**Walking trainer for rental to clinics and care homes**

**Who and why**
- A rental firm places units with physiotherapists whose patients cannot yet carry or place their legs. Wearers change several times a day, and field technicians do the repairs.
- Product: a powered leg exoskeleton carried by a wheeled lifting frame.

**Wearer**
- Up to 100 kg: 1,000 N hanging, 400 N leaning on a forearm support.
- Hip to knee 390–460 mm, knee to ankle 310–390 mm, hips 320–380 mm wide. Hand grips adjust by 50 mm. All set without tools.

**What it must do**
- Move limp legs, each counted as 6 kg at the sole, at 0.3 m/s in 300 mm steps. Hold up a dropping foot.
- Bend hips from 10° back to 90° forward, and knees from 0 to 90°.
- Raise the wearer from a backless seat 500 mm high.
- Take up to 350 N off the legs, varying by at most 60 N within a step.
- If the legs give way, stop the fall within 200 mm.
- Withstand 100 N sideways at a foot.
- Run 1.5 hours per charge.

**Where it works**
- Indoors, on level floors; wiped with disinfectant.
- Passes doors 900 x 2,000 mm when empty; at most 1,600 mm long and 100 kg.
- One helper pushes it, with up to 300 N.
- Does not tip at 10° with a wearer standing in it.
- IEC 60601-1 and IEC 80601-2-78 apply.

**Business**
- 100 units a year.
- Build cost at most €20,000.
- We have a general machine and fabrication shop with electronics assembly. Regional suppliers cast, mould, forge, extrude, print, stamp, sew, coat and make springs and circuit boards.

The designer's answer:

**1. Loads that size the machine**

A hanging wearer brings 1,000 N, and the exoskeleton about 46 kg. I estimate 1.8 kN for catching a fall, so the frame is checked at 2.2 kN on the hip line.

With the longest leg held level, 6 kg at the sole asks 59 N x 0.924 m = 54 N m of the hip. The exoskeleton leg itself adds about 31. At 30° forward, half of that remains: 43 N m.

**2. Carry the pelvis from behind**

An overhead sling must clear a standing head and leave room for its straps, which takes the gantry past the 2,000 mm door. A column behind the wearer needs no roof and leaves the front open. It stands about 550 mm behind the hips. Two leg loops carry the wearer from the hip plates.

Standing up with the knees alone would need about 500 N x 0.23 m = 115 N m each, more than a drive of sensible size gives. A 3 kN self-locking actuator does the lifting. Its 550 mm stroke puts the hip axis between 545 and 1,095 mm.

**3. Let springs give the relief**

In a 300 mm step the hip of the shortest wearer rises and falls 16 mm. At one step a second that peaks at π x 16 = 50 mm/s; the actuator makes 20. A faster servo lift would cost more and work all day.

So the actuator stands still and the carriage hangs on two long springs of 3.04 N/mm together. Closed by 147 mm, they carry 447 N, the exoskeleton's weight. Raising the lift further takes weight off the wearer, up to 150 x 3.04 = 456 N. The 16 mm changes it by 50 N.

A damper slows a fall, and polyurethane buffers end it after 150 mm plus less than 15 of squeeze.

**4. One drive, four times**

Separate hip and knee drives would save some mass at the knee but double the designs and spares. The cost limit decides for one drive and one link body, 400 of each a year.

- Motor: 0.7 N m x 100 = 70 N m before losses. The reducer sets the rating at 47 N m, with 91 at peak.
- Speed: lifting a foot 60 mm bends the shortest wearer's knee 48°, which peaks near 48 x π = 151°/s. The drive gives 178.
- Bearing: 100 N sideways at the sole tilts the hip's crossed roller bearing with 92 N m, an equivalent load of 2 x 92 / 0.065 = 2.8 kN on its 65 mm pitch circle. It is rated at 20.9 kN.
- Output: two 5 mm dowels on a 40 mm circle take 2.3 kN each at peak torque.
- Stops: a 6 mm hardened pin at 45.5 mm radius takes 2 kN. A removable screw ends hip travel at 105°, so that the knees stay off the grips.

**5. Legs set by hand, ankles on springs**

Each 35 x 20 mm bar slides in its link and locks every 10 mm by a sprung pin. A clamp could slip and gives no repeatable setting. The sideways load bends the thigh bar with 70 N m, about 35 MPa. A closed collar guides it at the link's mouth.

Powered ankles would add two drives at the end of the leg, against both cost and hip torque. Two springs hold the foot instead: (145 − 13) N x 22 mm = 2.9 N m against foot drop.

**6. Fit round the hips**

Each hip plate slides on two 20 mm rods, set by an M10 screw with a knob. The plates stand 320 to 460 mm apart; cushions leave 284 to 424 for the body. With all the weight in one loop, the rods see about 120 MPa at the brief's widest hips. A fall caught there makes it 120 x 1.8 = 216 MPa, about where annealed 303 stainless yields, so the rods must be of a stronger steel.

**7. A frame that meets door, slope and price**

Welded S235 is cheap and easily repaired; an aluminium frame would be lighter, but the mass limit does not need it.

- The base is 730 mm wide, and 856 over castors turned outward.
- A fall puts about 1.1 kN on each front castor. If it all comes on one hip plate, 208 mm off the middle of the 690 mm track, one castor sees up to 1.1 + 1.8 x 208 / 690 = 1.6 kN. That is too much for castors of 100 kg, so these are rated for 200 kg.
- Its 70 x 40 x 2 beams see about 55 MPa with the wearer hanging and 82 in a fall, or 82 x 1.6 / 1.1 = 119 if it comes on one hip plate.
- The 3 mm column channel sees 48 MPa in a fall.
- Each of four rail carriages takes about 2.5 kN then, against 11.4 rated.
- The front axles stay at least 108 mm ahead of the hips. With the column's mass behind, the centre of gravity lies about 220 mm behind those axles and 1 m up: 12° to tipping.

**8. Power, stops and cables**

A 48 V, 10 Ah pack sits in the box behind the back plate; with 5 Ah, training would end after 1.2 h. Two emergency stops, for wearer and helper, lie in series with the relay coils; either cuts all drives and sets the brakes. A held button frees the joints.

Leg cables loop outside each joint, long enough for the deepest bend. The lift cable hangs in a U inside the column.

**9. Making it at 100 a year**

- Frame: sawn tube, laser-cut plate and bent tube, welded in jigs; no castings to tool.
- Rail bed: milled separately and bolted in, so weld distortion does not reach the rails.
- Links, bars, hip and knee plates: milled 7075, anodised.
- Drive housings: turned, so seats made in one chucking run true.
- Leg covers and box halves: nylon powder printing. Moulds would not pay at 100 of each.
- Cuffs: laser-cut and rolled sheet.
- Bought: motors, reducers, bearings, brakes, actuator, rails, damper, castors, battery and buckles.

**10. Assembly and service**

1. Weld and coat the frame; fit castors, heel pad, column, rail bed and rails.
2. Fit carriage, actuator and float springs.
3. Bolt on arm block, coupling, back plate and hip plates.
4. Build each drive into its link, add bar, lock and cover, then hang the legs.
5. Fit arms, battery, board and box; lay the cables.
6. Add cuffs, loops and vest; close the column.

For service, a drive's end cap comes off with brake and rear bearing as one unit.

**11. Check against the brief**

The model below does not yet have the stronger brakes and guide rods called for here. Release waits for them.

- Leg lengths: met, 370–490 and 285–415 mm. Hip width: met, 284–424 mm. Grip travel: met, 60 mm. All without tools.
- Limp legs: met statically in a step, with the sole 150 mm ahead: 59 N x 0.15 m = 9 N m, plus under 31 for the exoskeleton leg, of 47. Held level the leg needs 85, within peak only, and too close to 91 for an estimated mass: it must be weighed. Swing loads to be tested.
- Walking speed: 151 of 178°/s by calculation, if a foot swings for the whole second; to be tested. A swing under 151 / 178 = 0.85 s needs a lower step or a faster drive.
- Foot drop: 2.9 N m, to be tested.
- Joint angles: met, hip −15 to 105°, knee 0 to 110°.
- Seat: low enough, about 455 mm with the hip 90 above the seat. Rising is to be tested: under a limp wearer of 100 kg the springs give their full 150 mm, so the hip ends about 940 mm up, and the longest leg needs 935.
- Relief: 350 N met at every leg length asked; the longest needs the lift at 935 + 350 / 3.04 = 1,050 mm of 1,095. Its variation is to be tested: the springs alone give 50 N, and damper and friction add to that. Their share has to be worked out; if it exceeds 10 N, the springs must be softer.
- Fall: under 165 mm plus slack in the loops; to be tested. The carriage can ride up 35 mm first, which leaves nothing for slack, so the controller must keep it lower.
- Hanging and leaning: to be tested as a whole. Outside the guide rods, the stresses worked out above are moderate, and a forearm load of 400 N gives 26 MPa in the arm at its brace.
- Sideways load: about 100 MPa estimated at the link's worst point; to be tested.
- Running time: met by calculation. Training ends at a fifth of charge; the rest is kept for lift and brakes. Aged to 80%, the pack still gives 480 Wh x 0.8 x 0.8 / 160 W = 1.9 h. Over 1.5 h that leaves 45 W for what the stronger brakes draw; the 160 W has to be measured.
- Doors: met, 856 mm wide and 1,565 high at full lift. Length: met, 1,418 mm with grips out.
- Mass: 81.5 kg estimated, to be weighed; it could approach 92.
- Pushing, tipping, disinfectant on foam and fabric, and standards: to be tested.
- Cost: not costed; parts and hours must be priced against the €20,000. One shared drive, passive ankles, the steel frame and mould-free covers serve it.

Weak spots:
- The 415 mm shank suits people up to about 1.69 m by usual proportions.
- Holding a level leg on the brakes: missed. They hold 62 N m, and the leg needs 85. The shared drive must get a brake of over 85 / 100 = 0.85 N m, with margin for wear. The rotor cup has no room for a deeper one, so it has to be worked out how far shaft, motor case and covers must grow, and what that weighs. The brake can then hold more than the drive's 91 N m peak, so the reducer must be checked for the load at which it slips.
- The cross member's 2 mm wall beside the column pad may see 130 MPa when a fall comes on one hip plate, of 235 at yield.
- Joint torque is read from motor current only. Whether that notices a jammed leg in time is open, and decides if torque sensors are needed.
- Only the controller keeps the heels clear of the cross member: they may come 440 mm behind the hips, and the member starts at 466. In case it fails, 20 mm of foam along the member's front is there to soften the blow, and leaves 6 mm free. Its thickness has to be tested; with over 26 mm of foam that limit must move forward.

design.py (build123d, millimetres) builds the pieces and their assembly, and ends with product, the parts list, where each made piece names the folder of its shop programs. Its other words: bodies: what moves as one, the first standing still; joins: how the copies of a body hold; joints: a tree, each at 0 in the pose drawn; stops: copies that meet at the end of a range; loops: pins that close a linkage; couples: gears, screws, belts and cables; rolls: how it runs on the floor; springs: their two ends; order: each copy with the way it comes from, and how far; show: about six seconds of the product at work; along: threaded on before the wire is fixed; carries: the load of its use; yearly: how many are made in a year; spec: the ratings, loads, sizes and flows of such a product; drives: what moves each axis; tools: tool points with their payload; harnesses: wires and cables with their ends, holds and runs, cut to length. Part 1 of 5:

FILE: design.py
"""Lower-limb rehabilitation exoskeleton on a wheeled lifting frame. x forward, y left, z up; the hip axis lies over the origin."""

import functools
import math
from collections import defaultdict, namedtuple

from build123d import *


RIGHT, LEFT = 1, -1
SIDES = {RIGHT: "right", LEFT: "left"}
PITCH = {2.5: 0.45, 3: 0.5, 4: 0.7, 5: 0.8, 6: 1, 8: 1.25, 10: 1.5, 12: 1.75}  # ISO 261, coarse
TAP_DRILL = {2.5: 2.05, 3: 2.5, 4: 3.3, 5: 4.2, 6: 5, 8: 6.8, 10: 8.5, 12: 10.2}
CLEAR = {2.5: 2.9, 3: 3.4, 4: 4.5, 5: 5.5, 6: 6.6, 8: 9, 10: 11}  # ISO 273, medium
SINK = {5: 9.5, 6: 11}  # for socket heads
TAPPING_CLEAR, TAPPING_PILOT = 3.2, 2.3  # for tapping screws of 2.9


def pin_seat(d):
    """Reamed under size for a pressed m6 pin."""
    return round(d - (0.02 if d > 3 else 0.01), 2)


def ring(r, count, start=0):
    return [polar(r, start + 360 * k / count) for k in range(count)]


def polar(r, degrees):
    return r * math.cos(math.radians(degrees)), r * math.sin(math.radians(degrees))


def grid(xs, ys):
    return [(x, y) for x in xs for y in ys]


def both(v):
    return -v, v


# Skeleton and stance
HIP_Z, HIP_Y = 925, 195  # HIP_Y: from the middle to a drive's output face
THIGH, SHANK, ANKLE_HEIGHT = 450, 395, 74
THIGH_RANGE, SHANK_RANGE, LENGTH_STEP = (370, 490), (285, 415), 10
HIP_RANGE, KNEE_RANGE, ANKLE_RANGE = (-15, 125), (0, 110), (-30, 20)
WIDTH_RANGE, LIFT_RANGE, HANDLE_RANGE = (320, 460), (-380, 170), (-20, 40)
HIP_POSE, KNEE_POSE = {RIGHT: 13, LEFT: 10}, {RIGHT: 55, LEFT: 9}

# Base
CASTOR_D, CASTOR_W, CASTOR_H, CASTOR_TRAIL, CASTOR_HEAD = 75, 40, 100, 30, 44
BEAM_W, BEAM_H, BEAM_WALL, BEAM_R, BEAM_Y, BEAM_FRONT = 40, 70, 2, 5, 345, 176
BEAM_LENGTH = 1188
BEAM_Z = CASTOR_H + BEAM_H / 2
BLOCK_CAP, BLOCK_DEPTH, BLOCK_PLAY = 6, 54, 1  # the block in each beam end lies on the floor and the outer wall of the raw bore, and clears the seam in its top
BLOCK_W, STEM_HOLE, STEM_THREAD = BEAM_W - 2 * BEAM_WALL - BLOCK_PLAY, 13.5, 26
BLOCK_STEP = (8, 14)  # above and beyond it the block is cut away
STEM_IN, BLOCK_SCREW_IN, BLOCK_SCREW_Z = 38, 18, -22  # from the beam's end and middle
CROSS_W, CROSS_WALL, CROSS_LENGTH = 160, 2, 2 * BEAM_Y - BEAM_W
HEEL_PAD = (CROSS_LENGTH - 10, BEAM_H - 2 * BEAM_R, 20)  # on the flat of the cross member's front
PAD_X, PAD_Y, PAD_RUN, PAD_T, FOOT_T = 156, 240, 560, 12, 10  # PAD_RUN: over the pad's four tails
FOOT_BOLTS, PAD_WINDOW = grid(both(60), both(103)), (132, 188)

# Lifting column
COLUMN_X, WEB_X, COLUMN_D, COLUMN_W, COLUMN_H, COLUMN_T = -546, -616, 132, 170, 1322, 3
COLUMN_Z = CASTOR_H + BEAM_H + PAD_T + FOOT_T
RAIL_Y, RAIL_Z, RAIL_LENGTH, RAIL_W, RAIL_H, RAIL_SINK = 56, 920, 1080, 15, 15, 5.3  # size 15 profile rail, ISO 12090-1
RAIL_HOLES, BED_SCREWS = range(-510, 511, 60), range(-480, 481, 60)
BED_W, BED_T, BED_SHOULDER, BED_WINDOWS = 128, 10, 2, (grid([0], range(-424, 425, 212)), 90, 192)
RUNNER_H, RUNNER_W, RUNNER_L, RUNNER_HOLES = 28, 34, 61, grid(both(13), both(13))
SKIN_T, SKIN_R, SKIN_X, SKIN_LEG, SKIN_EDGE, SKIN_LIFT = 1.5, 2, -474, 28, 33, 12  # front covers; SKIN_X is their inner face
SKIN_SCREW_X, SKIN_SCREWS = -491, range(-600, 601, 300)
STRIP_W, STRIP_D, STRIP_WALL, STRIP_R, STRIP_L = 50, 20, 1.5, 2, COLUMN_H - 1  # a box section between the covers; it leaves slots of 8, too narrow for a finger
STRIP_X, STRIP_PLUG, STRIP_PLAY, STRIP_SCREWS = SKIN_X + SKIN_T - STRIP_D / 2, 20, 0.2, both(13)
TOP_T, TOP_SKIRT, TOP_SCREWS = 3, 18, grid(both(25), [-10])
LIFT_X, LIFT_PIN_Z, LIFT_CLOSED, LIFT_EYE, LIFT_GEAR_W, LIFT_MOTOR_X, LIFT_MOTOR_TOP = -536, 216, 720, 28, 50, -46, 155
LIFT_TOP_Z = LIFT_PIN_Z + LIFT_CLOSED - LIFT_RANGE[0]
LUG_T, LUG_R, LUG_HOLE, PIN_D = 6, 10, 10.2, 10
WIND_Z, WIND_HOLE = 256, 11  # a hexagon key lowers the lift without power
TOP_STOP, CLIP_X, CLIP_Z, CLIP_REACH, CLIP_T, LIFT_CABLE_D, SENSOR_CABLE_D = (-596, 40), -517, 660, 10, 3, 4.8, 3.5
PUSH_D, PUSH_WALL, PUSH_X, PUSH_Z, PUSH_Y, PUSH_REACH, PUSH_R = 25, 1.5, -570, 1000, 230, 210, 50

# Carriage and head
SLED_X, SLED_T, SLED_W, SLED_Z, SLED_H, RUNNER_Z = WEB_X + COLUMN_T + BED_T + RUNNER_H, 8, 149, 1085, 320, both(122)
SLED_WINDOW = ([(0, 0)], 40, 174)
CHEEK_X, CHEEK_Y, CHEEK_T = SLED_X + SLED_T, 26.5, 5
# A cable passes the column's front within each cheek: in a slot that a lid closes on either face, then out by a round bay to a clip
CHEEK_SLOT, CHEEK_BAY, CHEEK_CLIP = ((98, -27), 68, 9), ((69, -35), 27), (72, -60)
DUCT_LID, DUCT_LIDS, DUCT_SCREWS = (40, 26, 0.5), (84.5, 101), [(-16.5, 9.5), (16.5, -9.5)]  # places of the inner and the outer lid
# The carriage hangs from the actuator on two long springs, so the pelvis rises and falls with each step. As drawn their preload carries the exoskeleton alone;
# each millimetre that the lift is raised further takes 3 N off the wearer's legs, up to 455 N at the buffers
FLOAT_RANGE, FLOAT_Y, FLOAT_Z, FLOAT_BUSH, FLOAT_THREAD = (-150, 35), 57, 1231, (12, 14, 9, 20, 1), 18  # FLOAT_Z: the springs' tops
FLOAT_SPRING = dict(wire=4.2, outer=38, active_coils=54, free_length=602, fitted_length=455)
FLOAT_DISC_T, FLOAT_GUIDE, BUFFER_BORE, BUFFER_D, BUFFER_L = 4, (13, 28), 11.5, 26, 30  # guide: bore, outside
BRACKET_W, BRACKET_T, BRACKET_NOSE = 38, 8, 11
DAMPER_X, DAMPER_Z, DAMPER_D, DAMPER_L, DAMPER_ROD, DAMPER_EYE, DAMPER_STUD = SLED_X - 13, 936, 22, 306, 8, 10, 12  # it slows a fall; DAMPER_Z: its ball stud
SENSOR_X, SENSOR_D, SENSOR_L, SENSOR_ROD, SENSOR_EYE, SENSOR_THREAD = -503, 13, 280, 4, 5, 9  # it reads the float, and so the relief
CROSSHEAD_SIZE, CROSSHEAD_SEAT, CROSSHEAD_LUG = (40, 140, 28), 12, 24
CROSSHEAD_Z = FLOAT_Z + BRACKET_T + FLOAT_BUSH[4] + FLOAT_RANGE[1] + BUFFER_L
ARM_Z, ARM_Y = 1059, 300
HEAD_X, HEAD_T, HEAD_W, HEAD_UP, HEAD_DOWN, HEAD_R = -413, 46, 160, 50, 77, 8  # HEAD_X: the arm block's rear face; heights from the arms
NOSE_T, NOSE_INSET, HOOD_L, HOOD_T, HOOD_SCREWS, HOOD_THREAD = 12, 3.4, 56, 3, both(58), 9
FOOT_WINDOWS, CHEEK_WINDOW, NOSE_WINDOWS = (grid([0], both(48)), 80, 40), ([(28, 0)], 28, 90), (grid(both(54), [-10]), 28, 86)  # places, width, height
BEZEL_H, BEZEL_T = 45, 3
STEM_Z, STEM_W, STEM_H, STEM_WALL = 1032, 60, 40, 4  # coupling to the pelvis
STEM_GROMMET, STEM_WIRE_X, HEAD_WAY, HEAD_WAY_Z = (10, 16, STEM_WALL), (-242, -196), 24, 1048  # grommet: bore, hole, wall; the cables' way through the head
FLANGE_W, FLANGE_H, FLANGE_T, FLANGE_DOWEL_HOLE, HEAD_DOWEL_DEPTH = 82, 98, 10, 6.1, 10
FLANGE_BOLTS, FLANGE_THREADS, FLANGE_DOWELS = (grid(xs, both(36)) for xs in (both(19), both(33), [0]))

# Arms
ARM_D, ARM_WALL, ARM_R, ARM_ROOT_Y, ARM_END = 35, 2.5, 80, 28, -28
ARM_X = HEAD_X + HEAD_T / 2
VENT_D, ARM_VENT_D, ARM_VENT_X, BRACE_VENT_X = 4, 2.5, -207, -295
BRACE_D, BRACE_WALL, BRACE_R, BRACE_DROP, BRACE_END = 28, 3, 60, 126, -98
POST_D, POST_L, POST_Y, POST_THREAD, POST_BOLT_SEAT, POST_BOLT_SINK = 30, 70, 55, 21, 25, 15
TRIM_D, TRIM_L = 40, 16
SLEEVE_D, SLEEVE_L, SLEEVE_SPIGOT, SLEEVE_NOSE_D, SLEEVE_NOSE_L, SLEEVE_SLIT = 38, 111, 40, 25.4, 30, (2.5, 24)  # nose: 1 inch seat clamp
SLEEVE_SCREW_X, TROUGH_SCREWS, GUIDE_SCREW_X = -21, (20, 100), 67  # from the arm's end
POD_AT, POD_SIZE, POD_WALL, POD_SCREWS, POD_SEAT = (96, 70, 44), 42, 3, (82, 104), 23  # the wearer's stop button, beside the left forearm
ARM_WIRE_X, ARM_GROMMET = -70, (5, 8, 3)  # its cable's way into the arm
HANDLE_D, HANDLE_WALL, HANDLE_R, HANDLE_START, HANDLE_CORNER, HANDLE_RISE, HANDLE_ANGLE = 18, 2.5, 50, 14, 291, 145, 72
HANDLE_FIT, HANDLE_FIT_END = 17.92, 165  # ground where it slides
GRIP_D, GRIP_L, GRIP_END = 29, 115, 7
TROUGH_R, TROUGH_T, TROUGH_Z, TROUGH_SEAT, TROUGH_FOAM, TROUGH_FOAM_L, TROUGH_FOAM_X = 42, 4, 72, 27, 8, 124, 55
TROUGH_SIDE = [(-19, 20), (-19, 55), (-4, 93), (26, 93), (46, 83), (128, 73), (128, 45), (116, 20)]

# Pelvis; heights from PELVIS_Z
PELVIS_Z, BACK_X, BACK_T = 1020, -162, 10
BACK_OUTLINE = [(30, -126), (30, -70), (100, -70), (100, -55), (144, -55), (144, 55), (100, 55), (100, 80)]
GUIDE_T, GUIDE_L, GUIDE_H, GUIDE_Y, GUIDE_BOLTS, GUIDE_SINK = 33, 70, 104, 109, grid(both(22), both(14)), 8
ROD_D, ROD_L, ROD_Z, ROD_AXIS = 20, 170, both(35), 18.5
ROD_X = BACK_X + BACK_T + ROD_AXIS
# Each rod is clamped over 30 in a slit socket of the hip plate, by two screws
CLAMP_X, CLAMP_Z, CLAMP_SLIT, CLAMP_BLEND = -115, (-24, 6), 2, 5
PINCH_X, PINCH_Z, PINCH_SEAT, PINCH_THREAD = -150, (-16.5, -1.5), 12, 20  # seat and thread's end: from the slit
ROD_BUSH = (20, 23, 21.5, 30, 1.5)  # bore, outside, length, flange, flange thickness
ANKLE_BUSH = (10, 12, 7, 18, 1)
WIDTH_THREAD, WIDTH_NUT, WIDTH_COLLAR, WIDTH_JOURNAL, WIDTH_BORE, WIDTH_TIP_THREAD = 94, 24, 10, 8, 13, 9
WIDTH_RUNOUT = 4  # the thread's end, and the room for it in the block
WIDTH_SEAT, WIDTH_RECESS = -16, 17  # the collar lies in a recess between the sockets
WIDTH_GRIP = CLAMP_Z[1] - WIDTH_SEAT
KNOB_D, KNOB_H, KNOB_PIN_Z, KNOB_PLAY = 36, 18, 5, 0.2
UPRIGHT_W, UPRIGHT_T, UPRIGHT_LAP, UPRIGHT_LOW, UPRIGHT_STEP, UPRIGHT_TOP = 40, 25, 8, -84, 80, 256
UPRIGHT_WALL, UPRIGHT_BOLTS, YOKE_SCREWS, YOKE_THREAD = 5, (-66, -38, 17, 68), (236, 249), 12.5
UPRIGHT_FLUTE, HANGER_Z, HANGER_D, HANGER_L = (2, 1.5), 104, 22, 16  # flute: width, depth; the knob is for the tablet's lanyard
YOKE_Z, YOKE_WALL, YOKE_TONGUE, YOKE_TAIL = 1248, 2.5, 20, (8, 44)
YOKE_ROWS = [(0, 40, 52), (15, 60, 53), (30, 78, 52), (45, 91, 48), (60, 98, 41), (75, 96, 29), (90, 80, 11)]  # height, half width, depth
LUMBAR_W, LUMBAR_H, LUMBAR_T, LUMBAR_WALL, LUMBAR_SCREWS, CUSHION_T = 144, 110, 34, 4, grid(both(45), both(15)), 10
BELT_FRAME_T, BELT_FRAME_RIM, BELT_SCREWS = 3, 15, grid((-56, 0, 56), both(48))
SHELL_ROWS = [(-222, 34, 784, 824), (-215, 66, 766, 840), (-203, 96, 750, 853), (-186, 120, 737, 864), (-163, 138, 726, 875),
              (-133, 149, 716, 888), (-100, 155, 710, 902)]  # x, half width, bottom, top
SHELL_WALL, SHELL_RIM, SHELL_SCREWS = 2.5, -108, grid(both(18), (-116, -98))
SPINE_W, SPINE_PLAY, SPINE_BOSS = 10, 0.05, (18, 52, 880, 931)  # its holder: depth, width, bottom, top
SPINE_RING = ((-192, 922), 19, 5)  # the shell hangs by it to dry: middle, radius, section
STUD_D, STUD_H, SHELL_STUD, SPINE_STUD, BELT_STUD = 10, 3, (52, 818), (-228, 820), (135, 1123)  # press studs for the washable covers: y, z; x, z; bearing, z
SPINE = [(-170, 893), (-208, 866), (-231, 834), (-235, 795), (-220, 753), (-194, 726), (-168, 716)]
SPINE_LOOPS = [(-225, 774, -69), (-209, 746, -50), (-185, 728, -30)]  # x, z, slant
BELT_REAR, BELT_FRONT, BELT_Y, BELT_R, BELT_Z, BELT_H, BELT_T = BACK_X + BACK_T + LUMBAR_T, 109, 150, 60, 1055, 190, 5
BELT_RISE = [(-5, -BELT_H / 2), (40, 10)]  # the lower edge rises over the thighs, for sitting
WEB_T, WEB_W, WAIST_STRAPS, CAM_L, CAM_BASE, CAM_Y = 1.5, 38, (1085, 1130), 28, 1.5, 45  # each strap of the vest runs through a cam buckle
# Leg loops, from the hip plates under the groin; heights from the hip axis. Each is drawn round 590 within its pad, and opens to 720 with 30 of tail
LOOP_X, LOOP_Y, LOOP_R, LOOP_T, LOOP_Z, LOOP_SLANT = (-104, 76), (22, 183), 60, 2, 28, 25
LOOP_H = WEB_W / math.cos(math.radians(LOOP_SLANT))
LOOP_BUCKLE_Y, LOOP_FOLD, LOOP_END_Y, LOOP_PAD = 97, (163, 4.5), 64, (10, 72)  # fold of the tail: place, radius; pad: thickness, height
EYE_BAR, EYE_LAP, EYE_TURN = (-10, -2 * LOOP_T, LOOP_T), 57, 183  # the loop's fixed end is turned round a bar of its buckle (place, radius) and box-stitched
LOOP_SCREWS, LOOP_BAR, LOOP_BAR_Z, HIP_PAD = grid(both(14), [30]), (60, 50, 6), 26, (80, 76)
FLAT_HEAD = (13.44, 3.72)  # ISO 10642 M6
PAD_PLATE, PAD_PLATE_Z = (90, 80, 3), 1262  # clamps the back pad to the upright
BACK_PAD_T, BACK_PAD = 5, [(70, 1085), (70, 1200), (95, 1265), (95, 1315), (60, 1332)]
SHOULDER_Y, SHOULDER_W, SHOULDER_T = 68, 40, 5
YOKE_X = BELT_REAR - BACK_PAD_T

# Control box; from the back plate's rear face and the box's lower edge
BOX_Z, BOX_D, BOX_W, BOX_R, BOX_WALL, BOX_LID_Z, BOX_LID_T = 950, 174, 200, 38, 2.5, 143, 3
BOX_RIM = [(-BOX_D, 146), (-106, 142), (0, 156)]
BOX_SCREWS, BOX_LID_SCREWS = grid([92], (11, 132)), [(-22, 92), (-166, 52)]
GUARD_D, GUARD_H, GUARD_BAND, GUARD_T, GUARD_Z = 40, 118, 14, 4, 72
LENS_Y, LENS_Z, LENS_SIZE, LENS_L = -44, 118, (5, 16), 75
TRAY_Z, TRAY_T, TRAY_FLANGE, TRAY_SCREWS = 2, 2, (160, 26), grid(both(50), [17])
BOX_BOOT = (-12.5, 68)
PACK_X, PACK_SIZE, CRADLE_T, CRADLE_SCREWS = -93, (147, 153, 50), 3, grid((-42, -24, 24, 42), both(82))
PACK_PAD, PACK_GAP = (24, 130, 3), 2  # foam, and what it is pressed to
BRIDGES, BRIDGE_W = both(33), 28  # of the cradle, over the pack; its leads come up between them
MAIN_SIZE, MAIN_AT, MAIN_HOLES, MAIN_POSTS = (82, 75), (-52, -40, 98.5), grid(both(37), both(33.5)), 5
POWER_AT, PAUSE_AT, RELEASE_AT, CHARGE_AT = (-60, 0), (-33, 0), (-53, 112), (-53, 68)  # the last two on the left wall
BOOT_HOLE, BOOT_L, BOOT_LIP, CABLE_D = 11, 19, 1.5, 7.6

# Drives and links. x forward on the right leg, y up the link
DRIVE_R, DRIVE_BOLTS, DRIVE_THREAD = 50, ring(46, 8, 22.5), 11
ROLLER_D, ROLLER_OD, ROLLER_Z, ROLLER_B = 50, 80, 3, 13
ROLLER_TOP = ROLLER_Z + ROLLER_B
HUB_END, FLEX_Z = ROLLER_Z + 0.2, ROLLER_TOP + 3.5  # the hub ends short of the plate, so that the screws clamp the inner ring against its shoulder
OUTPUT_SCREWS, HUB_THREAD, HUB_DOWEL_DEPTH = ring(20, 6, 30), 10, 9
OUTPUT_DOWELS, OUTPUT_PILOT, OUTPUT_BOSS, OUTPUT_SINK = ring(20, 2), 20, 57, 5.2
PILOT_H, HUB_RECESS, OUTPUT_DOWEL_HOLE = 3, ROLLER_Z + 3.5, 5.03
FLEX_BORE, FLEX_BOSS, FLEX_T, FLEX_D, FLEX_SCREWS = 24, 40, 3.5, 63, ring(16, 12, 15)  # short-cup set 25 with the large bore: twelve M4 of class 12.9 on 32
SPLINE_D, SPLINE_Z, SPLINE_W, SPLINE_SINK, SPLINE_SCREWS = 85, 25, 10, 3.2, ring(37.5, 12)
CARRIER_Z, CASE_Z, FLOOR_TOP, CASE_TOP, END_TOP = 18, 30, 38.5, 61, 63.5
LINK_FACE = CARRIER_Z - 0.2  # stays clear of the carrier, so that the bolts clamp the split bearing ring
STATOR_D, STATOR_BORE, STATOR_Z, STATOR_STACK, STATOR_HEAD, MAGNET_BORE = 85, 63, 45, 8, 5.5, 51
SHAFT_D, SHAFT_BORE, SHAFT_TOP = 12, 5, 66.7
BALL_D, BALL_OD, BALL_B, BALL_RELIEF, FRONT_BALL_Z, REAR_BALL_Z = 10, 19, 5, 16, 15.5, 57  # 6800
RACE_GRIP, RACE_SLIP = 0.008, 0.005  # of a pressed and of a sliding bearing ring, on the radius; each bearing has one of either
PRELOAD_GAP, PRELOAD_RING = 0.8, (15.5, 18.7)  # the wave washer under the front bearing takes up 0.3 either way
BRAKE_PILOT = 1.2
WAVE_Z, CUP_Z, CUP_WEB_TOP = 27.5, 34, 42
KEY_W, KEY_L, KEY_Z, KEY_SEAT, KEY_ROOM = 3, 22, 39, 1.8, 1.4  # DIN 6885
SEAL_D, SEAL_OD, SEAL_B = 18, 24, 3
BRAKE_D, BRAKE_L, BRAKE_SCREWS, BRAKE_LEAD = 48, 14, ring(21, 3, 120), polar(21, 60)
MOTOR_LEAD = polar(36.5, 128)
MOTOR_BUSH, BRAKE_BUSH = (7.5, 9, 4), (4.2, 6, 6)  # bore, outside, length; they keep the leads off the end cap
CODE_D, CODE_Z, CODE_T, CODE_TRACK, POLE_PAIRS = 26, 64, 2.5, 4, 10  # the motor has as many poles
CODE_SEAT, CODE_FLAT, CODE_HUB_TOP, CIRCLIP_GROOVE = 8, 3.5, 65, (7.6, 0.9)  # DIN 471 size 8
SENSE_D, SENSE_L, SENSE_Z = 4, 55, 9.5  # the rod that carries the output's angle up to the board
DRIVER_R, DRIVER_FLATS, DRIVER_POSTS, POST_H, BOARD_T = 40, (-31, 29), grid(both(34), both(12)), 5, 1.6
DRIVER_HOLE, DRIVER_PEGS = 2.7, [(-6, 24.1)]  # peg of the motor's Micro-Fit header
STOP_R, STOP_D, STOP_L, STOP_Z, STOP_DEPTH, STOP_GROOVE, STOP_PLAY = 45.5, 6, 20, -8, 12, 8.5, 0.3
PLATE_R, PLATE_T = 52, 10
HIP_LIMIT, LIMIT_D, LIMIT_L, LIMIT_THREAD, LIMIT_Z = 105, 6, 12, 9.5, -5  # a screw across the stop groove keeps the knee 50 from the grips
HIP_PLATE = [(-158, 40), (-158, 150), (-106, 150), (29, 43), (0, 0), (-44, -27), (-98, 40)]
KNEE_PAD_W, KNEE_PAD, KNEE_CHEEK, KNEE_BOLTS, KNEE_SINK, KNEE_THREAD = 47, (63, 113), 8, grid(both(10), (73, 103)), 6.5, 14
BAR_W, BAR_T, BAR_Z, BAR_PLAY, BAR_TOP = 35, 20, 15, 0.05, 52  # BAR_TOP: under the axis above, pushed right in
BAR_MID, BAR_OUT = BAR_Z + BAR_T / 2, BAR_Z + BAR_T
LINK_W, LINK_IN, LINK_GAP, LINK_WALLS, LINK_END, LINK_LIP = 49, 7, 0.5, 58.5, 216, 73
NECK_R, NECK_END, NECK_BLEND = 40, 64, 8  # the guide flares into the drum, and keeps the drum's depth until its walls have risen
LID_T, LID_START, LID_THREAD, LID_SCREWS = 3, 72, 8.5, grid(both(21), (-80, -110, -140, -160, -178, -200))
LID_EAR_Y, LID_EAR_W = -162, 32
COLLAR_SIZE, COLLAR_T, COLLAR_Z, COLLAR_THREAD, COLLAR_SCREWS = (55, 41), 8, 27.5, 9, grid(both(21.2), [29])
COLLAR_DOWELS, COLLAR_DOWEL_HOLE, COLLAR_RELIEF = grid(both(20), [11.5]), 4.02, (2.7, 1.6)  # relief: radius, and its place inside each corner
KEEPER_Y, KEEPER_W, KEEPER_PLAY, KEEPER_DEPTH = -203, 5.4, 0.2, 4.5  # the screw and groove that end a bar's travel
TICK = (9, 1.5, 0.2)
CUFF_PITCH, CUFF_SPREAD = 25, 12
CUFF_HOLES = grid(both(CUFF_SPREAD), range(-148, -97, CUFF_PITCH))
LOCK_Y, LOCK_D, LOCK_HOLE, LOCK_DEPTH, LOCK_TAIL, SPRING_POCKET = -189, 6, 6.1, 3.5, 4, 8.5
PIVOT_X, PIVOT_Y, PIVOT_D, ROCKER_SWING, ROCKER_W = -34, -158, 6, 9, 19.6
BUTTON_Y, BUTTON_W, LOCK_SPRING_Y, LOCK_SPRING_SEATS = (-142, -102), 29, -128, (-22.5, -43)
LOCK_SPRING = dict(wire=0.8, outer=8, active_coils=8, free_length=26, fitted_length=LOCK_SPRING_SEATS[0] - LOCK_SPRING_SEATS[1])

# Covers
DRUM_R, DRUM_TOP, DRUM_EDGE, DRUM_RIM, COVER_T = 58, 82, 10, 17, 2
SLEEVE_ROWS = [(-20, 51, 76, 14), (-40, 40, 71.5, 13), (-60, 33, 61.5, 12), (-80, 30, 53, 11), (-100, 29, 50.5, 10), (-120, 28.8, 50, 10),
               (-140, 28.6, 49.8, 10), (-160, 28.4, 49.6, 10), (-180, 28.2, 49.4, 10), (-200, 28.1, 49.2, 10), (-220, 28, 49, 10)]  # y, half width, top, edge radius
BULGE_X, BULGE_Y, BULGE_TOP = -47, (-198, -75), 42
BAY, BAY_TOP = [(-40, 34), (-70, 26), (-70, -46), (-34, -72), (-20, -40)], 46  # the hip's cable bay
BAY_BOOT_Y, BAY_BOOT_Z, BAY_BOOT_ALONG = 13, 31, 13
KNEE_BOOT_ANGLE, KNEE_BOOT_R, KNEE_BOOT_Z = 205, 65, 47
COVER_SCREWS, COVER_SCREW_Z, COVER_SEAT = (-66, -207), 19, 26.5
CAP_D, CAP_T, CAP_MOUTH, CAP_HOOKS, CAP_HOOK = 90, 2, 86, (30, 150, 210, 330), (8, 1, 7.5, 0.55)  # hook: width, thickness, reach, barb
CAP_SINK = 1  # behind a bevelled rim
CAP_Z = DRUM_TOP - CAP_SINK - CAP_T
CAP_RIB, CAP_KEY, PRY_NOTCH, PLUG_RELIEF = 12, 6, (6, 1.5), 31
CLEAT, CLEAT_SLOT, CLEAT_PEG_Y, CLEAT_Z, CLEAT_T = [(20, -58), (49, -55), (49, -101), (20, -103)], (42, -80), -88, 31, 12
WINDOW_T = 1
UPPER_WINDOW, WINDOW_EARS = [(0, 31), (-26, -11), (26, -11)], [(-15, 12), (15, 12), (0, 27)]
LOWER_WINDOW = [(-28, -14), (-19, -35), (19, -35), (28, -14)]

# Ankle and foot
ANKLE_R, ANKLE_SHOULDER, ANKLE_TOP, ANKLE_FLOOR, ANKLE_PLATE_T = 29, 51, 57, 20.8, 4
ANKLE_SCREWS, ANKLE_THREAD = grid([0], (22, 37, 50)), 10
ANKLE_STOP, ANKLE_STOP_D, ANKLE_LOBE = (0, -26), 8, ((0, -19), 16)  # the pin bears the wearer's weight on the ball of the foot, 4.3 kN
STIRRUP_T, STIRRUP_Z, STIRRUP_HUB, STIRRUP_WAIST = 12, 21.9, 9.5, -24
STIRRUP = [(40, -46), (40, -62)]
# Each ankle spring slants from the top of its way to a seat on a knuckle of the stirrup
WAY_TOP, WAY_SLANT, WAY_W, WAY_MOUTH, WAY_FLOOR, WAY_RELIEF = (16, 49), 7, 17.6, (27.4, 32), 18.4, (2.6, 1.8)  # relief: radius, and its place under the top
KNUCKLE_R, SEAT_H, SEAT_SPIGOT = 3, 4.5, (11, 5)
TOE_SPRING = dict(wire=1.3, outer=14, active_coils=13, free_length=62, fitted_length=50)
HEEL_SPRING = dict(wire=2.3, outer=16, active_coils=13, free_length=71, fitted_length=54)  # 2.9 N m against foot drop; 350 to 710 MPa in gait with push-off
SOLE_IN, SOLE_W, HEEL_X, TOE_X, TOE_R, SOLE_T, SOLE_BEND, TREAD_T, INSOLE_T = 49, 96, -30, 165, 34, 8, 14, 3, 3  # SOLE_IN: its middle inside the output face
SOLE_FLANGE, SOLE_BOLTS = (80, 33), grid((-24, 0, 24), [23])
SOLE_SIDE = SOLE_IN + STIRRUP_Z
HEEL_R, HEEL_T, HEEL_H = 43, 4, 58
HEEL_SCREWS = [(HEEL_X + x, y) for x, y in (polar(HEEL_R, a) for a in (105, 180, 255))]
FOOT_STRAPS = {"Instep": (60, 38, 82), "Toe": (113, 25, 58)}  # x, width, height
ARCH_R, STRAP_SCREWS, STRAP_THREAD, STRAP_BAR, STRAP_END = 30, both(7), 10, (25, 8, 2), SOLE_T + 2  # STRAP_END: under the plate's top
BUCKLE_L, LADDER_W, LADDER_T, LADDER_TAIL, LADDER_PITCH = 34, 20, 2, 48, 4

# Cuffs: open shells before the limb, which a strap closes to its girth. Lined, they are drawn round 540, 410 and 380; their straps take 100 more or less
# Inner radius, sheet, height, how far the middle lies ahead of the link; along the link the places of the middle, the screws and the strap; the screws' place across it
Cuff = namedtuple("Cuff", "r t height lead y screws strap spread")
THIGH_CUFF = Cuff(96, 3, 118, 8, -135.5, -135.5, None, CUFF_SPREAD)  # its bands go round the link; the other two carry the knee's torque themselves
KNEE_CUFF, SHANK_CUFF = Cuff(75, 5, 92, 10, 108, 88, 134, 18), Cuff(70, 5, 100, 6, -123, -110.5, -152, CUFF_SPREAD)
CUFF_FOAM, CUFF_FLAT, CUFF_CORNER, CUFF_ENDS, CUFF_THREAD = 10, 6.5, 8, (332, 100), 12.5  # flat: beyond the screws; ends: bearings from the link
SPACER_SIZE = (44, 37, 4)  # sets the calf on the line from thigh to foot, and leaves a way for its strap
LAP_START, LAP_TAIL, HOOK_TAPE, STRAP_TURN = 125, 70, 0.5, 6  # a strap laps itself by hook tape
BAND_W, BAND_Y, LINER_EYE = 30, (-92, -149), 11

UP, DOWN, FRONT, REAR, PORT, STARBOARD = (0, 0, 1), (0, 0, -1), (1, 0, 0), (-1, 0, 0), (0, 1, 0), (0, -1, 0)
ON, UNDER = (Align.CENTER, Align.CENTER, Align.MIN), (Align.CENTER, Align.CENTER, Align.MAX)
CUT = Mode.SUBTRACT


def facing(point, way, x_dir=None):
    """A place whose z axis points that way."""
    return Location(Plane(origin=point, x_dir=x_dir, z_dir=way))


def level(spots, z):
    return [(x, y, z) for x, y in spots]


def shifted(span, by):
    return [end - by for end in span]


def mirrored(half):
    """The whole of an outline that is given right of its middle line."""
    return half + [(-x, y) for x, y in half[::-1]]


def outline(points, mode=Mode.ADD):
    area = sum(a[0] * b[1] - b[0] * a[1] for a, b in zip(points, points[1:] + points[:1]))
    Polygon(*(points if area > 0 else points[::-1]), align=None, mode=mode)


def windows(spots, width, height):
    with Locations(*spots):
        RectangleRounded(width, height, 8, mode=CUT)


def block(xs, ys, zs, mode=Mode.ADD):
    with Locations(tuple(sum(span) / 2 for span in (xs, ys, zs))):
        Box(*(abs(b - a) for a, b in (xs, ys, zs)), mode=mode)


def boss(points, d, height, way=UP):
    with Locations(*[facing(p, way) for p in points]):
        Cylinder(d / 2, height, align=ON)


def holes(points, d, depth, face=UP):
    """Holes into the face that looks that way."""
    with Locations(*[facing(p, face) for p in points]):
        Cylinder(d / 2, depth, align=UNDER, mode=CUT)


def blind_threads(points, d, depth, face=UP):
    holes(points, d, depth, face)
    holes(points, TAP_DRILL[d], depth + 3 * PITCH[d], face)


def blind_seats(points, d, depth, face=UP):
    """Reamed, with the drill going a little further."""
    holes(points, d, depth, face)
    holes(points, round(d - 0.2, 1), depth + 0.5, face)


def chamfered(profile):
    """Corners (r, z) or (r, z, chamfer) as plain points."""
    points = []
    for before, corner, after in zip(profile[-1:] + profile[:-1], profile, profile[1:] + profile[:1]):
        here = Vector(corner[:2])
        cut = [here + (Vector(other[:2]) - here).normalized() * corner[2] for other in (before, after)] if len(corner) > 2 else [here]
        points += [(p.X, p.Y) for p in cut]
    return points


def turned(profile, mode=Mode.ADD):
    with BuildSketch(Plane.XZ) as section:
        outline(chamfered(profile))
    revolve(section.sketch, Axis.Z, mode=mode)


def washer(bore, d, z0, z1, mode=Mode.ADD):
    turned([(bore / 2, z0), (d / 2, z0), (d / 2, z1), (bore / 2, z1)], mode)


def box_tube(w, h, wall, length, r=BEAM_R):
    """Hollow section along z, about the origin."""
    with BuildSketch() as section:
        RectangleRounded(w, h, r)
        RectangleRounded(w - 2 * wall, h - 2 * wall, r - wall, mode=CUT)
    extrude(section.sketch, length / 2, both=True)


def bent_tube(corners, radius, d, wall):
    with BuildLine() as path:
        FilletPolyline(*corners, radius=radius)
    with BuildSketch(Plane(origin=corners[0], z_dir=Vector(corners[1]) - Vector(corners[0]))) as section:
        Circle(d / 2)
        Circle(d / 2 - wall, mode=CUT)
    sweep(section.sketch, path.wire())


Wrap = namedtuple("Wrap", "arcs lead tail t width")


def wrap(rounds, start, end, t, width, lead=0, tail=0):
    """A band laid anticlockwise over rounds (x, y, r), from one bearing to another, with straight ends. Round a negative radius it turns the other way."""
    bearings = [start]
    for (x0, y0, r0), (x1, y1, r1) in zip(rounds, rounds[1:]):
        bearings.append(math.degrees(math.atan2(y1 - y0, x1 - x0) - math.acos((r0 - r1) / math.hypot(x1 - x0, y1 - y0))))
    return Wrap([(*r, a, (b - a) % math.copysign(360, r[2])) for r, a, b in zip(rounds, bearings, bearings[1:] + [end])], lead, tail, t, width)


def course(laid, grow):
    """The line of a band's inner face, or of one that far outside it."""
    with BuildLine(mode=Mode.PRIVATE) as line:
        arcs = [CenterArc((x, y), abs(r + grow), start + 180 * (r < 0), sweep) for x, y, r, start, sweep in laid.arcs]
        for one, other in zip(arcs, arcs[1:]):
            Line(one @ 1, other @ 0)
        first, last = arcs[0] @ 0 - (arcs[0] % 0) * laid.lead, arcs[-1] @ 1 + (arcs[-1] % 1) * laid.tail
        if laid.lead:
            Line(first, arcs[0] @ 0)
        if laid.tail:
            Line(arcs[-1] @ 1, last)
    return line.edges(), (first, last)


def band(laid):
    (inner, inner_ends), (outer, outer_ends) = course(laid, 0), course(laid, laid.t)
    with BuildPart() as strip:
        with BuildSketch():
            with BuildLine():
                add(inner + outer)
                for ends in zip(inner_ends, outer_ends):
                    Line(*ends)
            make_face()
        extrude(amount=laid.width / 2, both=True)
    return strip.part


def full_oval(plane, a, b, fullness=2.6, half=False):
    """A section between an ellipse and a rectangle, or its half on the -x side."""
    points = [(math.copysign(abs(c) ** (2 / fullness), c), math.copysign(abs(s) ** (2 / fullness), s)) for c, s in ring(1, 16, 11.25)]
    with BuildSketch(plane) as section:
        with BuildLine():
            if half:
                Spline((0, 1), *points[4:12], (0, -1), tangents=[REAR, FRONT])
                Line((0, -1), (0, 1))
            else:
                Spline(*points, periodic=True)
        make_face()
        scale(by=(a, b, 1), about=(0, 0, 0))
    return section.sketch.face()


def coil(spring):
    with BuildPart() as envelope:
        washer(spring["outer"] - 2 * spring["wire"], spring["outer"], 0, spring["fitted_length"])
    return envelope.part


# ---------------------------------------------------------------- Base and column

def make_base_beam():
    """Along z; y is up."""
    with BuildPart() as beam:
        box_tube(BEAM_W, BEAM_H, BEAM_WALL, BEAM_LENGTH)
        holes([(0, -BEAM_H / 2, z) for z in both(BEAM_LENGTH / 2 - STEM_IN)], STEM_HOLE, BEAM_WALL, STARBOARD)
        for side in SIDES:
            holes([(side * BEAM_W / 2, BLOCK_SCREW_Z, z) for z in both(BEAM_LENGTH / 2 - BLOCK_SCREW_IN)], CLEAR[6], BEAM_WALL, (side, 0, 0))
    return beam.part


def make_cross_member():
    with BuildPart() as member:
        box_tube(CROSS_W, BEAM_H, CROSS_WALL, CROSS_LENGTH)
        holes([(0, -BEAM_H / 2, 0)], VENT_D, CROSS_WALL, STARBOARD)  # vent for welding
    return member.part


def make_heel_pad():
    """Softens the blow of a heel that the controller fails to stop."""
    with BuildPart() as pad:
        Box(*HEEL_PAD, align=ON)
    return pad.part


def make_castor_block():
    """Closes a beam's end and takes the castor's M12 stem."""
    w, h = BLOCK_W, BEAM_H - 2 * BEAM_WALL - 2 * BLOCK_PLAY
    with BuildPart() as plug:
        with BuildSketch():
            RectangleRounded(BEAM_W - BLOCK_PLAY, BEAM_H, BEAM_R)
        extrude(amount=-BLOCK_CAP)
        with BuildSketch():
            with Locations((0, -BLOCK_PLAY)):
                RectangleRounded(w, h, 4)
        extrude(amount=BLOCK_DEPTH)
        block(both(w), (BLOCK_STEP[0], h), (BLOCK_STEP[1], BLOCK_DEPTH), CUT)
        blind_threads([(0, BEAM_WALL - BEAM_H / 2, STEM_IN)], 12, STEM_THREAD, STARBOARD)
        holes([(w / 2, BLOCK_SCREW_Z, BLOCK_SCREW_IN)], 6, w, FRONT)
    return plug.part


def make_base_pad():
    """Its edges lie over the cross member's upright walls and run on along them as tails, which spread the column's moment."""
    with BuildPart() as pad:
        with BuildSketch() as blank:
            Rectangle(PAD_X, PAD_RUN)
            with Locations(*grid([0], both((PAD_Y + PAD_RUN) / 2))):
                RectangleRounded(PAD_WINDOW[0], PAD_RUN, 15, mode=CUT)
            ends = blank.vertices().group_by(Axis.Y)
            fillet(ends[0] + ends[-1], 4)
            RectangleRounded(*PAD_WINDOW, 15, mode=CUT)
        extrude(amount=PAD_T)
        holes(level(FOOT_BOLTS, PAD_T), 10, PAD_T)
    return pad.part


def make_column_foot():
    with BuildPart() as foot:
        with BuildSketch():
            RectangleRounded(PAD_X, PAD_Y, 10)
            windows(*FOOT_WINDOWS)
        extrude(amount=FOOT_T)
        holes(level(FOOT_BOLTS, FOOT_T), CLEAR[10], FOOT_T)
        holes([(STRIP_X - COLUMN_X, y, FOOT_T) for y in STRIP_SCREWS], 4, FOOT_T)
    return foot.part


COLUMN_HOLES = [([(0, y, RAIL_Z - COLUMN_Z + z) for y, z in grid(both(RAIL_Y), BED_SCREWS)], CLEAR[5]), ([(0, 0, WIND_Z - COLUMN_Z)], WIND_HOLE)]
COLUMN_THREADS = [([(0, y, COLUMN_H + z) for y, z in TOP_SCREWS], REAR),
                  ([(CLIP_X - WEB_X, COLUMN_W / 2, CLIP_Z - COLUMN_Z)], PORT),
                  *[([(SKIN_SCREW_X - WEB_X, side * COLUMN_W / 2, (COLUMN_H + SKIN_LIFT) / 2 + z) for z in SKIN_SCREWS], (0, side, 0)) for side in SIDES]]


def make_column():
    """A channel, open to the front; the origin lies at the foot of the web's outer face."""
    with BuildPart() as column:
        with BuildSketch():
            with Locations((COLUMN_D, 0)):
                RectangleRounded(2 * COLUMN_D, COLUMN_W, 2 * COLUMN_T)
                RectangleRounded(2 * (COLUMN_D - COLUMN_T), COLUMN_W - 2 * COLUMN_T, COLUMN_T, mode=CUT)
                Rectangle(COLUMN_D, COLUMN_W, align=(Align.MIN, Align.CENTER), mode=CUT)
        extrude(amount=COLUMN_H)
        for points, d in COLUMN_HOLES:
            holes(points, d, COLUMN_T, REAR)
        for points, face in COLUMN_THREADS:
            holes(points, 4, COLUMN_T, face)
    return column.part


def make_rail_bed():
    """A ladder along y, bolted into the coated column. Each rail is pushed against a shoulder; both seats are milled in one set-up."""
    with BuildPart() as bed:
        with BuildSketch():
            Rectangle(BED_W, RAIL_LENGTH)
            windows(*BED_WINDOWS)
        extrude(amount=BED_T + BED_SHOULDER)
        for side in SIDES:
            block((side * (RAIL_Y - RAIL_W / 2), side * BED_W), both(RAIL_LENGTH), (BED_T, BED_T + BED_SHOULDER), CUT)
        holes(level(grid(both(RAIL_Y), RAIL_HOLES), BED_T), 4, BED_T)
        holes(level(grid(both(RAIL_Y), BED_SCREWS), BED_T), 5, BED_T)
    return bed.part


def angle_section(leg_x, leg_y, t, r):
    """An angle of sheet whose inner corner is the origin; the legs run along -x and -y."""
    with BuildSketch() as section:
        outline([(0, 0), (-leg_x, 0), (-leg_x, t), (t, t), (t, -leg_y), (0, -leg_y)])
        fillet(section.vertices().sort_by_distance((t, t, 0))[0], r + t)
        fillet(section.vertices().sort_by_distance((0, 0, 0))[0], r)
    return section.sketch


def make_column_cover():
    with BuildPart() as cover:
        extrude(angle_section(SKIN_LEG, COLUMN_W / 2 - SKIN_EDGE, SKIN_T, SKIN_R), (COLUMN_H - SKIN_LIFT) / 2, both=True)
        holes([(SKIN_SCREW_X - SKIN_X, SKIN_T, z) for z in SKIN_SCREWS], CLEAR[4], SKIN_T, PORT)
    return cover.part


STRIP_HOLES = [(STRIP_D / 2, 0, z) for z in both((STRIP_L - STRIP_PLUG) / 2)]


def make_column_strip():
    """Closes the column between the carriage's cheeks. It is screwed to a plug at each end; 20 N at its middle bend it by 1."""
    with BuildPart() as strip:
        box_tube(STRIP_D, STRIP_W, STRIP_WALL, STRIP_L, STRIP_R)
        holes(STRIP_HOLES, CLEAR[4], STRIP_WALL, FRONT)
    return strip.part


def strip_plug():
    with BuildSketch() as section:
        RectangleRounded(*(size - 2 * (STRIP_WALL + STRIP_PLAY) for size in (STRIP_D, STRIP_W)), STRIP_R)
    return section.sketch


STRIP_FOOT_THREAD = (STRIP_D / 2 - STRIP_WALL - STRIP_PLAY, 0, STRIP_PLUG / 2)


def make_strip_foot():
    with BuildPart() as foot:
        extrude(strip_plug(), STRIP_PLUG)
        holes([(0, y, STRIP_PLUG) for y in STRIP_SCREWS], CLEAR[4], STRIP_PLUG)
        holes([STRIP_FOOT_THREAD], 4, STRIP_D, FRONT)
    return foot.part


TOP_FRONT, STRIP_TOP_SCREW = SKIN_X + SKIN_T + 0.4, STRIP_L - STRIP_PLUG / 2 - COLUMN_H


def make_column_cap():
    depth, width = TOP_FRONT - WEB_X, COLUMN_W + 2 * SKIN_T + 0.8
    with BuildPart() as cap:
        with BuildSketch(Plane.XY.offset(-TOP_SKIRT)):
            with Locations((depth / 2, 0)):
                RectangleRounded(depth + 2 * TOP_T, width + 2 * TOP_T, 2 * TOP_T)
        extrude(amount=TOP_SKIRT + TOP_T)
        fillet(cap.edges().group_by(Axis.Z)[-1], TOP_T)
        with BuildSketch():
            with Locations((depth / 2, 0)):
                RectangleRounded(depth, width, TOP_T)
        extrude(amount=-TOP_SKIRT, mode=CUT)
        extrude(Pos(STRIP_X - WEB_X, 0) * strip_plug(), -TOP_SKIRT)
        front = [(depth + TOP_T, 0, STRIP_TOP_SCREW)]
        holes(front, 2.8, TOP_T + STRIP_D, FRONT)
        holes(front, 3.9, TOP_T, FRONT)
        holes([(-TOP_T, y, z) for y, z in TOP_SCREWS], CLEAR[4], TOP_T, REAR)
        holes([(TOP_STOP[0] - WEB_X, TOP_STOP[1], TOP_T)], 16.2, TOP_T)
    return cap.part


PUSH_PATH = [(0, COLUMN_W / 2, 0), (0, PUSH_Y, 0), (-PUSH_REACH, PUSH_Y, 0), (-PUSH_REACH, -PUSH_Y, 0), (0, -PUSH_Y, 0), (0, -COLUMN_W / 2, 0)]


def make_push_handle():
    with BuildPart() as handle:
        bent_tube(PUSH_PATH, PUSH_R, PUSH_D, PUSH_WALL)
    return handle.part


def make_foot_lug():
    with BuildPart() as lug:
        with BuildSketch():
            outline(mirrored([(LIFT_EYE / 2, LUG_R), (2 * LUG_R, COLUMN_Z - LIFT_PIN_Z)]))
        extrude(amount=LUG_T)
        holes([(0, 0, LUG_T)], LUG_HOLE, LUG_T)
    return lug.part


def make_spring_bracket():
    """Lies on a float spring; the rod's axis is the origin. The float sensor screws into the left one's nose."""
    with BuildPart() as bracket:
        with BuildSketch():
            with Locations((SENSOR_X - LIFT_X + BRACKET_NOSE, 0)):
                RectangleRounded(BRACKET_W, 2 * BRACKET_NOSE, 8, align=(Align.MAX, Align.CENTER))
            with Locations((CHEEK_X - LIFT_X, 0)):
                Rectangle(LIFT_X - CHEEK_X + BRACKET_W / 2, BRACKET_W, align=(Align.MIN, Align.CENTER))
        extrude(amount=BRACKET_T)
        holes([(0, 0, BRACKET_T)], FLOAT_BUSH[1], BRACKET_T)
        holes([(SENSOR_X - LIFT_X, 0, BRACKET_T)], 12, BRACKET_T)
    return bracket.part


CROSSHEAD_REAR, SENSOR_SEAT = DAMPER_X + DAMPER_EYE / 2 + 0.2 - LIFT_X, (SENSOR_X - SENSOR_EYE / 2 - LIFT_X, FLOAT_Y, CROSSHEAD_SIZE[2] / 2)


def make_crosshead():
    """Pinned on the actuator's rod; the float rods hang from it, the damper from its rear lug and the sensor's rod from its front one."""
    depth, width, height = CROSSHEAD_SIZE
    x, y, lug, rods = depth / 2, width / 2, CROSSHEAD_LUG, grid([0], both(FLOAT_Y))
    with BuildPart() as head:
        with BuildSketch() as plan:
            outline([(-x, -y), (x, -y), (x, y - lug), (SENSOR_SEAT[0], y - lug), (SENSOR_SEAT[0], y), (-x, y),
                     (-x, lug / 2), (CROSSHEAD_REAR, lug / 2), (CROSSHEAD_REAR, -lug / 2), (-x, -lug / 2)])
            fillet(plan.vertices(), 5.2)
            Circle(LIFT_EYE / 2 + 0.2, mode=CUT)
        extrude(amount=height)
        holes(level(rods, height), CLEAR[8], height)
        holes(level(rods, 0), FLOAT_BUSH[0], CROSSHEAD_SEAT, DOWN)
        holes([(x, 0, LIFT_TOP_Z - CROSSHEAD_Z)], PIN_D, x - CROSSHEAD_REAR, FRONT)
        blind_threads([SENSOR_SEAT], 4, SENSOR_THREAD, FRONT)
    return head.part


FLOAT_SEAT, FLOAT_TOP, FLOAT_ROD_R = -FLOAT_SPRING["fitted_length"], CROSSHEAD_Z + CROSSHEAD_SEAT - FLOAT_Z, FLOAT_BUSH[0] / 2 - 0.03
FLOAT_ROD = [(0, FLOAT_SEAT), (FLOAT_ROD_R, FLOAT_SEAT, 0.5), (FLOAT_ROD_R, FLOAT_TOP, 0.5), (0, FLOAT_TOP)]

BUFFER_SEAT = FLOAT_RANGE[0] - BUFFER_L


def make_float_rod():
    """Hangs within a spring, whose top is z = 0."""
    with BuildPart() as rod:
        turned(FLOAT_ROD)
        blind_threads([(0, 0, FLOAT_TOP)], 8, FLOAT_THREAD)
        blind_threads([(0, 0, FLOAT_SEAT)], 8, FLOAT_THREAD, DOWN)
    return rod.part


def make_spring_disc():
    """Under a float rod; the spring and its guide stand on it."""
    with BuildPart() as disc:
        washer(CLEAR[8], FLOAT_SPRING["outer"], 0, FLOAT_DISC_T)
    return disc.part


def make_spring_guide():
    """Keeps a float spring straight, and carries the buffer on which a fall ends."""
    with BuildPart() as guide:
        washer(*FLOAT_GUIDE, FLOAT_SEAT, BUFFER_SEAT)
    return guide.part


def make_float_spring():
    return coil(FLOAT_SPRING)


def make_carriage_plate():
    with BuildPart() as plate:
        with BuildSketch():
            RectangleRounded(SLED_W, SLED_H, 6)
            with Locations(*grid(both(SLED_W / 2), [0])):
                RectangleRounded(56, 2 * RUNNER_Z[1] - 70, 20, mode=CUT)
            windows(*SLED_WINDOW)
        extrude(amount=SLED_T)
        holes([(0, DAMPER_Z - SLED_Z, SLED_T)], 8, SLED_T)
        holes([(y + a, z + b, SLED_T) for y, z in grid(both(RAIL_Y), RUNNER_Z) for a, b in RUNNER_HOLES], CLEAR[4], SLED_T)
    return plate.part


DUCT_THREADS = [(x + dx, CHEEK_SLOT[0][1] + dy) for x in DUCT_LIDS for dx, dy in DUCT_SCREWS]


def make_carriage_cheek():
    """From the carriage plate, at the height of the arms."""
    reach, neck = HEAD_X - NOSE_T - CHEEK_X, 80
    with BuildPart() as cheek:
        with BuildSketch():
            outline([(0, -110), (neck, 10 - HEAD_DOWN), (reach, 10 - HEAD_DOWN), (reach, HEAD_UP - 10), (neck, HEAD_UP - 10), (0, 125)])
            windows(*CHEEK_WINDOW)
            with Locations(CHEEK_SLOT[0]):
                SlotOverall(*CHEEK_SLOT[1:], mode=CUT)
            with Locations(CHEEK_BAY[0]):
                Circle(CHEEK_BAY[1] / 2, mode=CUT)
        extrude(amount=CHEEK_T)
        holes(level(DUCT_THREADS, CHEEK_T), 3, CHEEK_T)
        holes([(*CHEEK_CLIP, CHEEK_T)], 4, CHEEK_T)
    return cheek.part


def make_duct_lid():
    """Lies between a cable in its cheek and the edge of the column's strip or cover."""
    length, height, t = DUCT_LID
    with BuildPart() as lid:
        with BuildSketch():
            RectangleRounded(length, height, 3)
        extrude(amount=t)
        holes(level(DUCT_SCREWS, t), CLEAR[3], t)
    return lid.part


def head_section(inset):
    with BuildSketch() as section:
        with Locations((0, (HEAD_UP - HEAD_DOWN) / 2)):
            RectangleRounded(HEAD_W - 2 * inset, HEAD_UP + HEAD_DOWN - 2 * inset, HEAD_R - inset)
    return section.sketch


HEAD_BOLTS = [(x, y + STEM_Z - ARM_Z) for x, y in FLANGE_BOLTS]
HEAD_DOWELS = [(x, y + STEM_Z - ARM_Z) for x, y in FLANGE_DOWELS]


def make_carriage_nose():
    with BuildPart() as nose:
        with BuildSketch():
            add(head_section(NOSE_INSET))
            windows(*NOSE_WINDOWS)
        extrude(amount=NOSE_T)
        holes(level(HEAD_BOLTS, NOSE_T), 8, NOSE_T)
        holes([(0, STEM_Z - ARM_Z, NOSE_T)], HEAD_WAY + 12, NOSE_T)
        blind_threads([(x, NOSE_INSET - HEAD_DOWN, NOSE_T / 2) for x in HOOD_SCREWS], 4, HOOD_THREAD, STARBOARD)
    return nose.part


def make_head_cover():
    """Behind the arm block, whose rear face is z = 0."""
    with BuildPart() as cover:
        extrude(head_section(0), -HOOD_L)
        chamfer(cover.edges().group_by(Axis.Z)[-1], 1.5)
        extrude(head_section(HOOD_T), -HOOD_L, mode=CUT)
        seats = [(x, -HEAD_DOWN, -NOSE_T / 2) for x in HOOD_SCREWS]
        boss(seats, 8, NOSE_INSET, PORT)
        holes(seats, CLEAR[4], NOSE_INSET, STARBOARD)
    return cover.part


ARM_WAY = (ARM_ROOT_Y, -9, HEAD_T / 2)  # from the left arm's socket


def make_arm_block():
    with BuildPart() as head:
        extrude(head_section(0), HEAD_T)
        for side in SIDES:
            block((side * HEAD_W / 2, side * (HEAD_W / 2 - BEZEL_T)), both(BEZEL_H / 2 + 0.2), (0, HEAD_T), CUT)
            holes([(side * HEAD_W / 2, 0, HEAD_T / 2)], ARM_D + 0.3, HEAD_W / 2 - ARM_ROOT_Y, (side, 0, 0))
        tops = [(x, HEAD_UP, HEAD_T / 2) for x in both(POST_Y)]
        holes(tops, CLEAR[8], HEAD_UP + HEAD_DOWN, PORT)
        holes(tops, POST_BOLT_SINK, HEAD_UP - POST_BOLT_SEAT, PORT)
        holes(level(HEAD_BOLTS, HEAD_T), CLEAR[8], HEAD_T)
        blind_seats(level(HEAD_DOWELS, HEAD_T), pin_seat(6), HEAD_DOWEL_DEPTH)
        with BuildSketch():
            with Locations((0, (STEM_Z + HEAD_WAY_Z) / 2 - ARM_Z)):
                SlotCenterToCenter(HEAD_WAY_Z - STEM_Z, HEAD_WAY, rotation=90)
        extrude(amount=HEAD_T, mode=CUT)
        holes([ARM_WAY], HEAD_WAY / 2, ARM_ROOT_Y, FRONT)
    return head.part


def make_arm_bezel():
    with BuildPart() as bezel:
        with BuildSketch():
            RectangleRounded(HEAD_T, BEZEL_H, 1)
            Circle(ARM_D / 2 + 0.3, mode=CUT)
        extrude(amount=BEZEL_T)
    return bezel.part


STEM_L = BACK_X - HEAD_X - HEAD_T - 2 * FLANGE_T
STEM_EYES = [(STEM_W / 2, 0, x - BACK_X + FLANGE_T + STEM_L / 2) for x in STEM_WIRE_X]  # on the neutral axis


def make_coupling_tube():
    with BuildPart() as tube:
        box_tube(STEM_W, STEM_H, STEM_WALL, STEM_L)
        holes(STEM_EYES, STEM_GROMMET[1], STEM_WALL, FRONT)
    return tube.part


def make_coupling_flange():
    """The rear one is bolted to the head, with the driver through the front one's plain holes; the back plate screws to the front one's threads."""
    with BuildPart() as flange:
        with BuildSketch():
            RectangleRounded(FLANGE_W, FLANGE_H, 8)
            SlotOverall(STEM_W - 16, STEM_H - 14, mode=CUT)
        extrude(amount=FLANGE_T)
        holes(level(FLANGE_BOLTS, FLANGE_T), CLEAR[8], FLANGE_T)
        holes(level(FLANGE_THREADS, FLANGE_T), 8, FLANGE_T)
        holes(level(FLANGE_DOWELS, FLANGE_T), FLANGE_DOWEL_HOLE, FLANGE_T)
    return flange.part


# ---------------------------------------------------------------- Arms

ARM_PATH = [(0, 0, 0), (0, ARM_Y - ARM_ROOT_Y, 0), (ARM_END - ARM_X, ARM_Y - ARM_ROOT_Y, 0)]


def make_arm():
    """As it lies on the left; the right one is turned over."""
    with BuildPart() as arm:
        bent_tube(ARM_PATH, ARM_R, ARM_D, ARM_WALL)
        holes([(0, POST_Y - ARM_ROOT_Y, ARM_D / 2)], CLEAR[8], ARM_D)
        holes([(ARM_PATH[2][0] + SLEEVE_SCREW_X, ARM_PATH[2][1], ARM_D / 2)], CLEAR[5], ARM_D)
        holes([(ARM_VENT_X - ARM_X, ARM_PATH[2][1] + ARM_D / 2, 0)], ARM_VENT_D, ARM_D / 2, PORT)
        holes([(ARM_PATH[2][0] + ARM_WIRE_X, ARM_PATH[2][1] - ARM_D / 2, 0)], ARM_GROMMET[1], ARM_D / 2, STARBOARD)
    return arm.part


def brace_path(side):
    """From the post's axis; both ends are notched."""
    y, end = -side * (ARM_Y - POST_Y), BRACE_END - ARM_X
    return [(0, -side * 9, 0), (0, y, 0), (end - BRACE_DROP, y, 0), (end, y, BRACE_DROP)]


def brace(side):
    path = brace_path(side)
    with BuildPart() as tube:
        bent_tube(path, BRACE_R, BRACE_D, BRACE_WALL)
        Cylinder(POST_D / 2, 2 * BRACE_D, mode=CUT)
        with Locations(facing(path[-1], FRONT)):
            Cylinder(ARM_D / 2, 4 * BRACE_D, mode=CUT)
        holes([(BRACE_VENT_X - ARM_X, path[1][1] - side * BRACE_D / 2, 0)], VENT_D, BRACE_D / 2, (0, -side, 0))
    return tube.part


def make_brace_right():
    return brace(RIGHT)


def make_brace_left():
    return brace(LEFT)


POST = [(0, 0), (POST_D / 2, 0, 3), (POST_D / 2, POST_L, 0.5), (0, POST_L)]


def make_brace_post():
    with BuildPart() as post:
        turned(POST)
        blind_threads([(0, 0, POST_L)], 8, POST_THREAD)
    return post.part


TRIM = [(ARM_D / 2 + 0.1, 0), (TRIM_D / 2, 0, 1), (TRIM_D / 2, TRIM_L, 1), (ARM_D / 2 + 0.1, TRIM_L)]


def make_arm_ferrule():
    with BuildPart() as ferrule:
        turned(TRIM)
    return ferrule.part


SLEEVE_BORE, SLEEVE_SPIGOT_R, SLEEVE_END = 18, ARM_D / 2 - ARM_WALL - 0.1, SLEEVE_L + SLEEVE_NOSE_L
SLEEVE = [(SLEEVE_BORE / 2, -SLEEVE_SPIGOT), (SLEEVE_SPIGOT_R, -SLEEVE_SPIGOT, 1), (SLEEVE_SPIGOT_R, 0), (SLEEVE_D / 2, 0, 0.5), (SLEEVE_D / 2, SLEEVE_L, 2),
          (SLEEVE_NOSE_D / 2, SLEEVE_L), (SLEEVE_NOSE_D / 2, SLEEVE_END, 0.5), (SLEEVE_BORE / 2, SLEEVE_END, 0.5)]
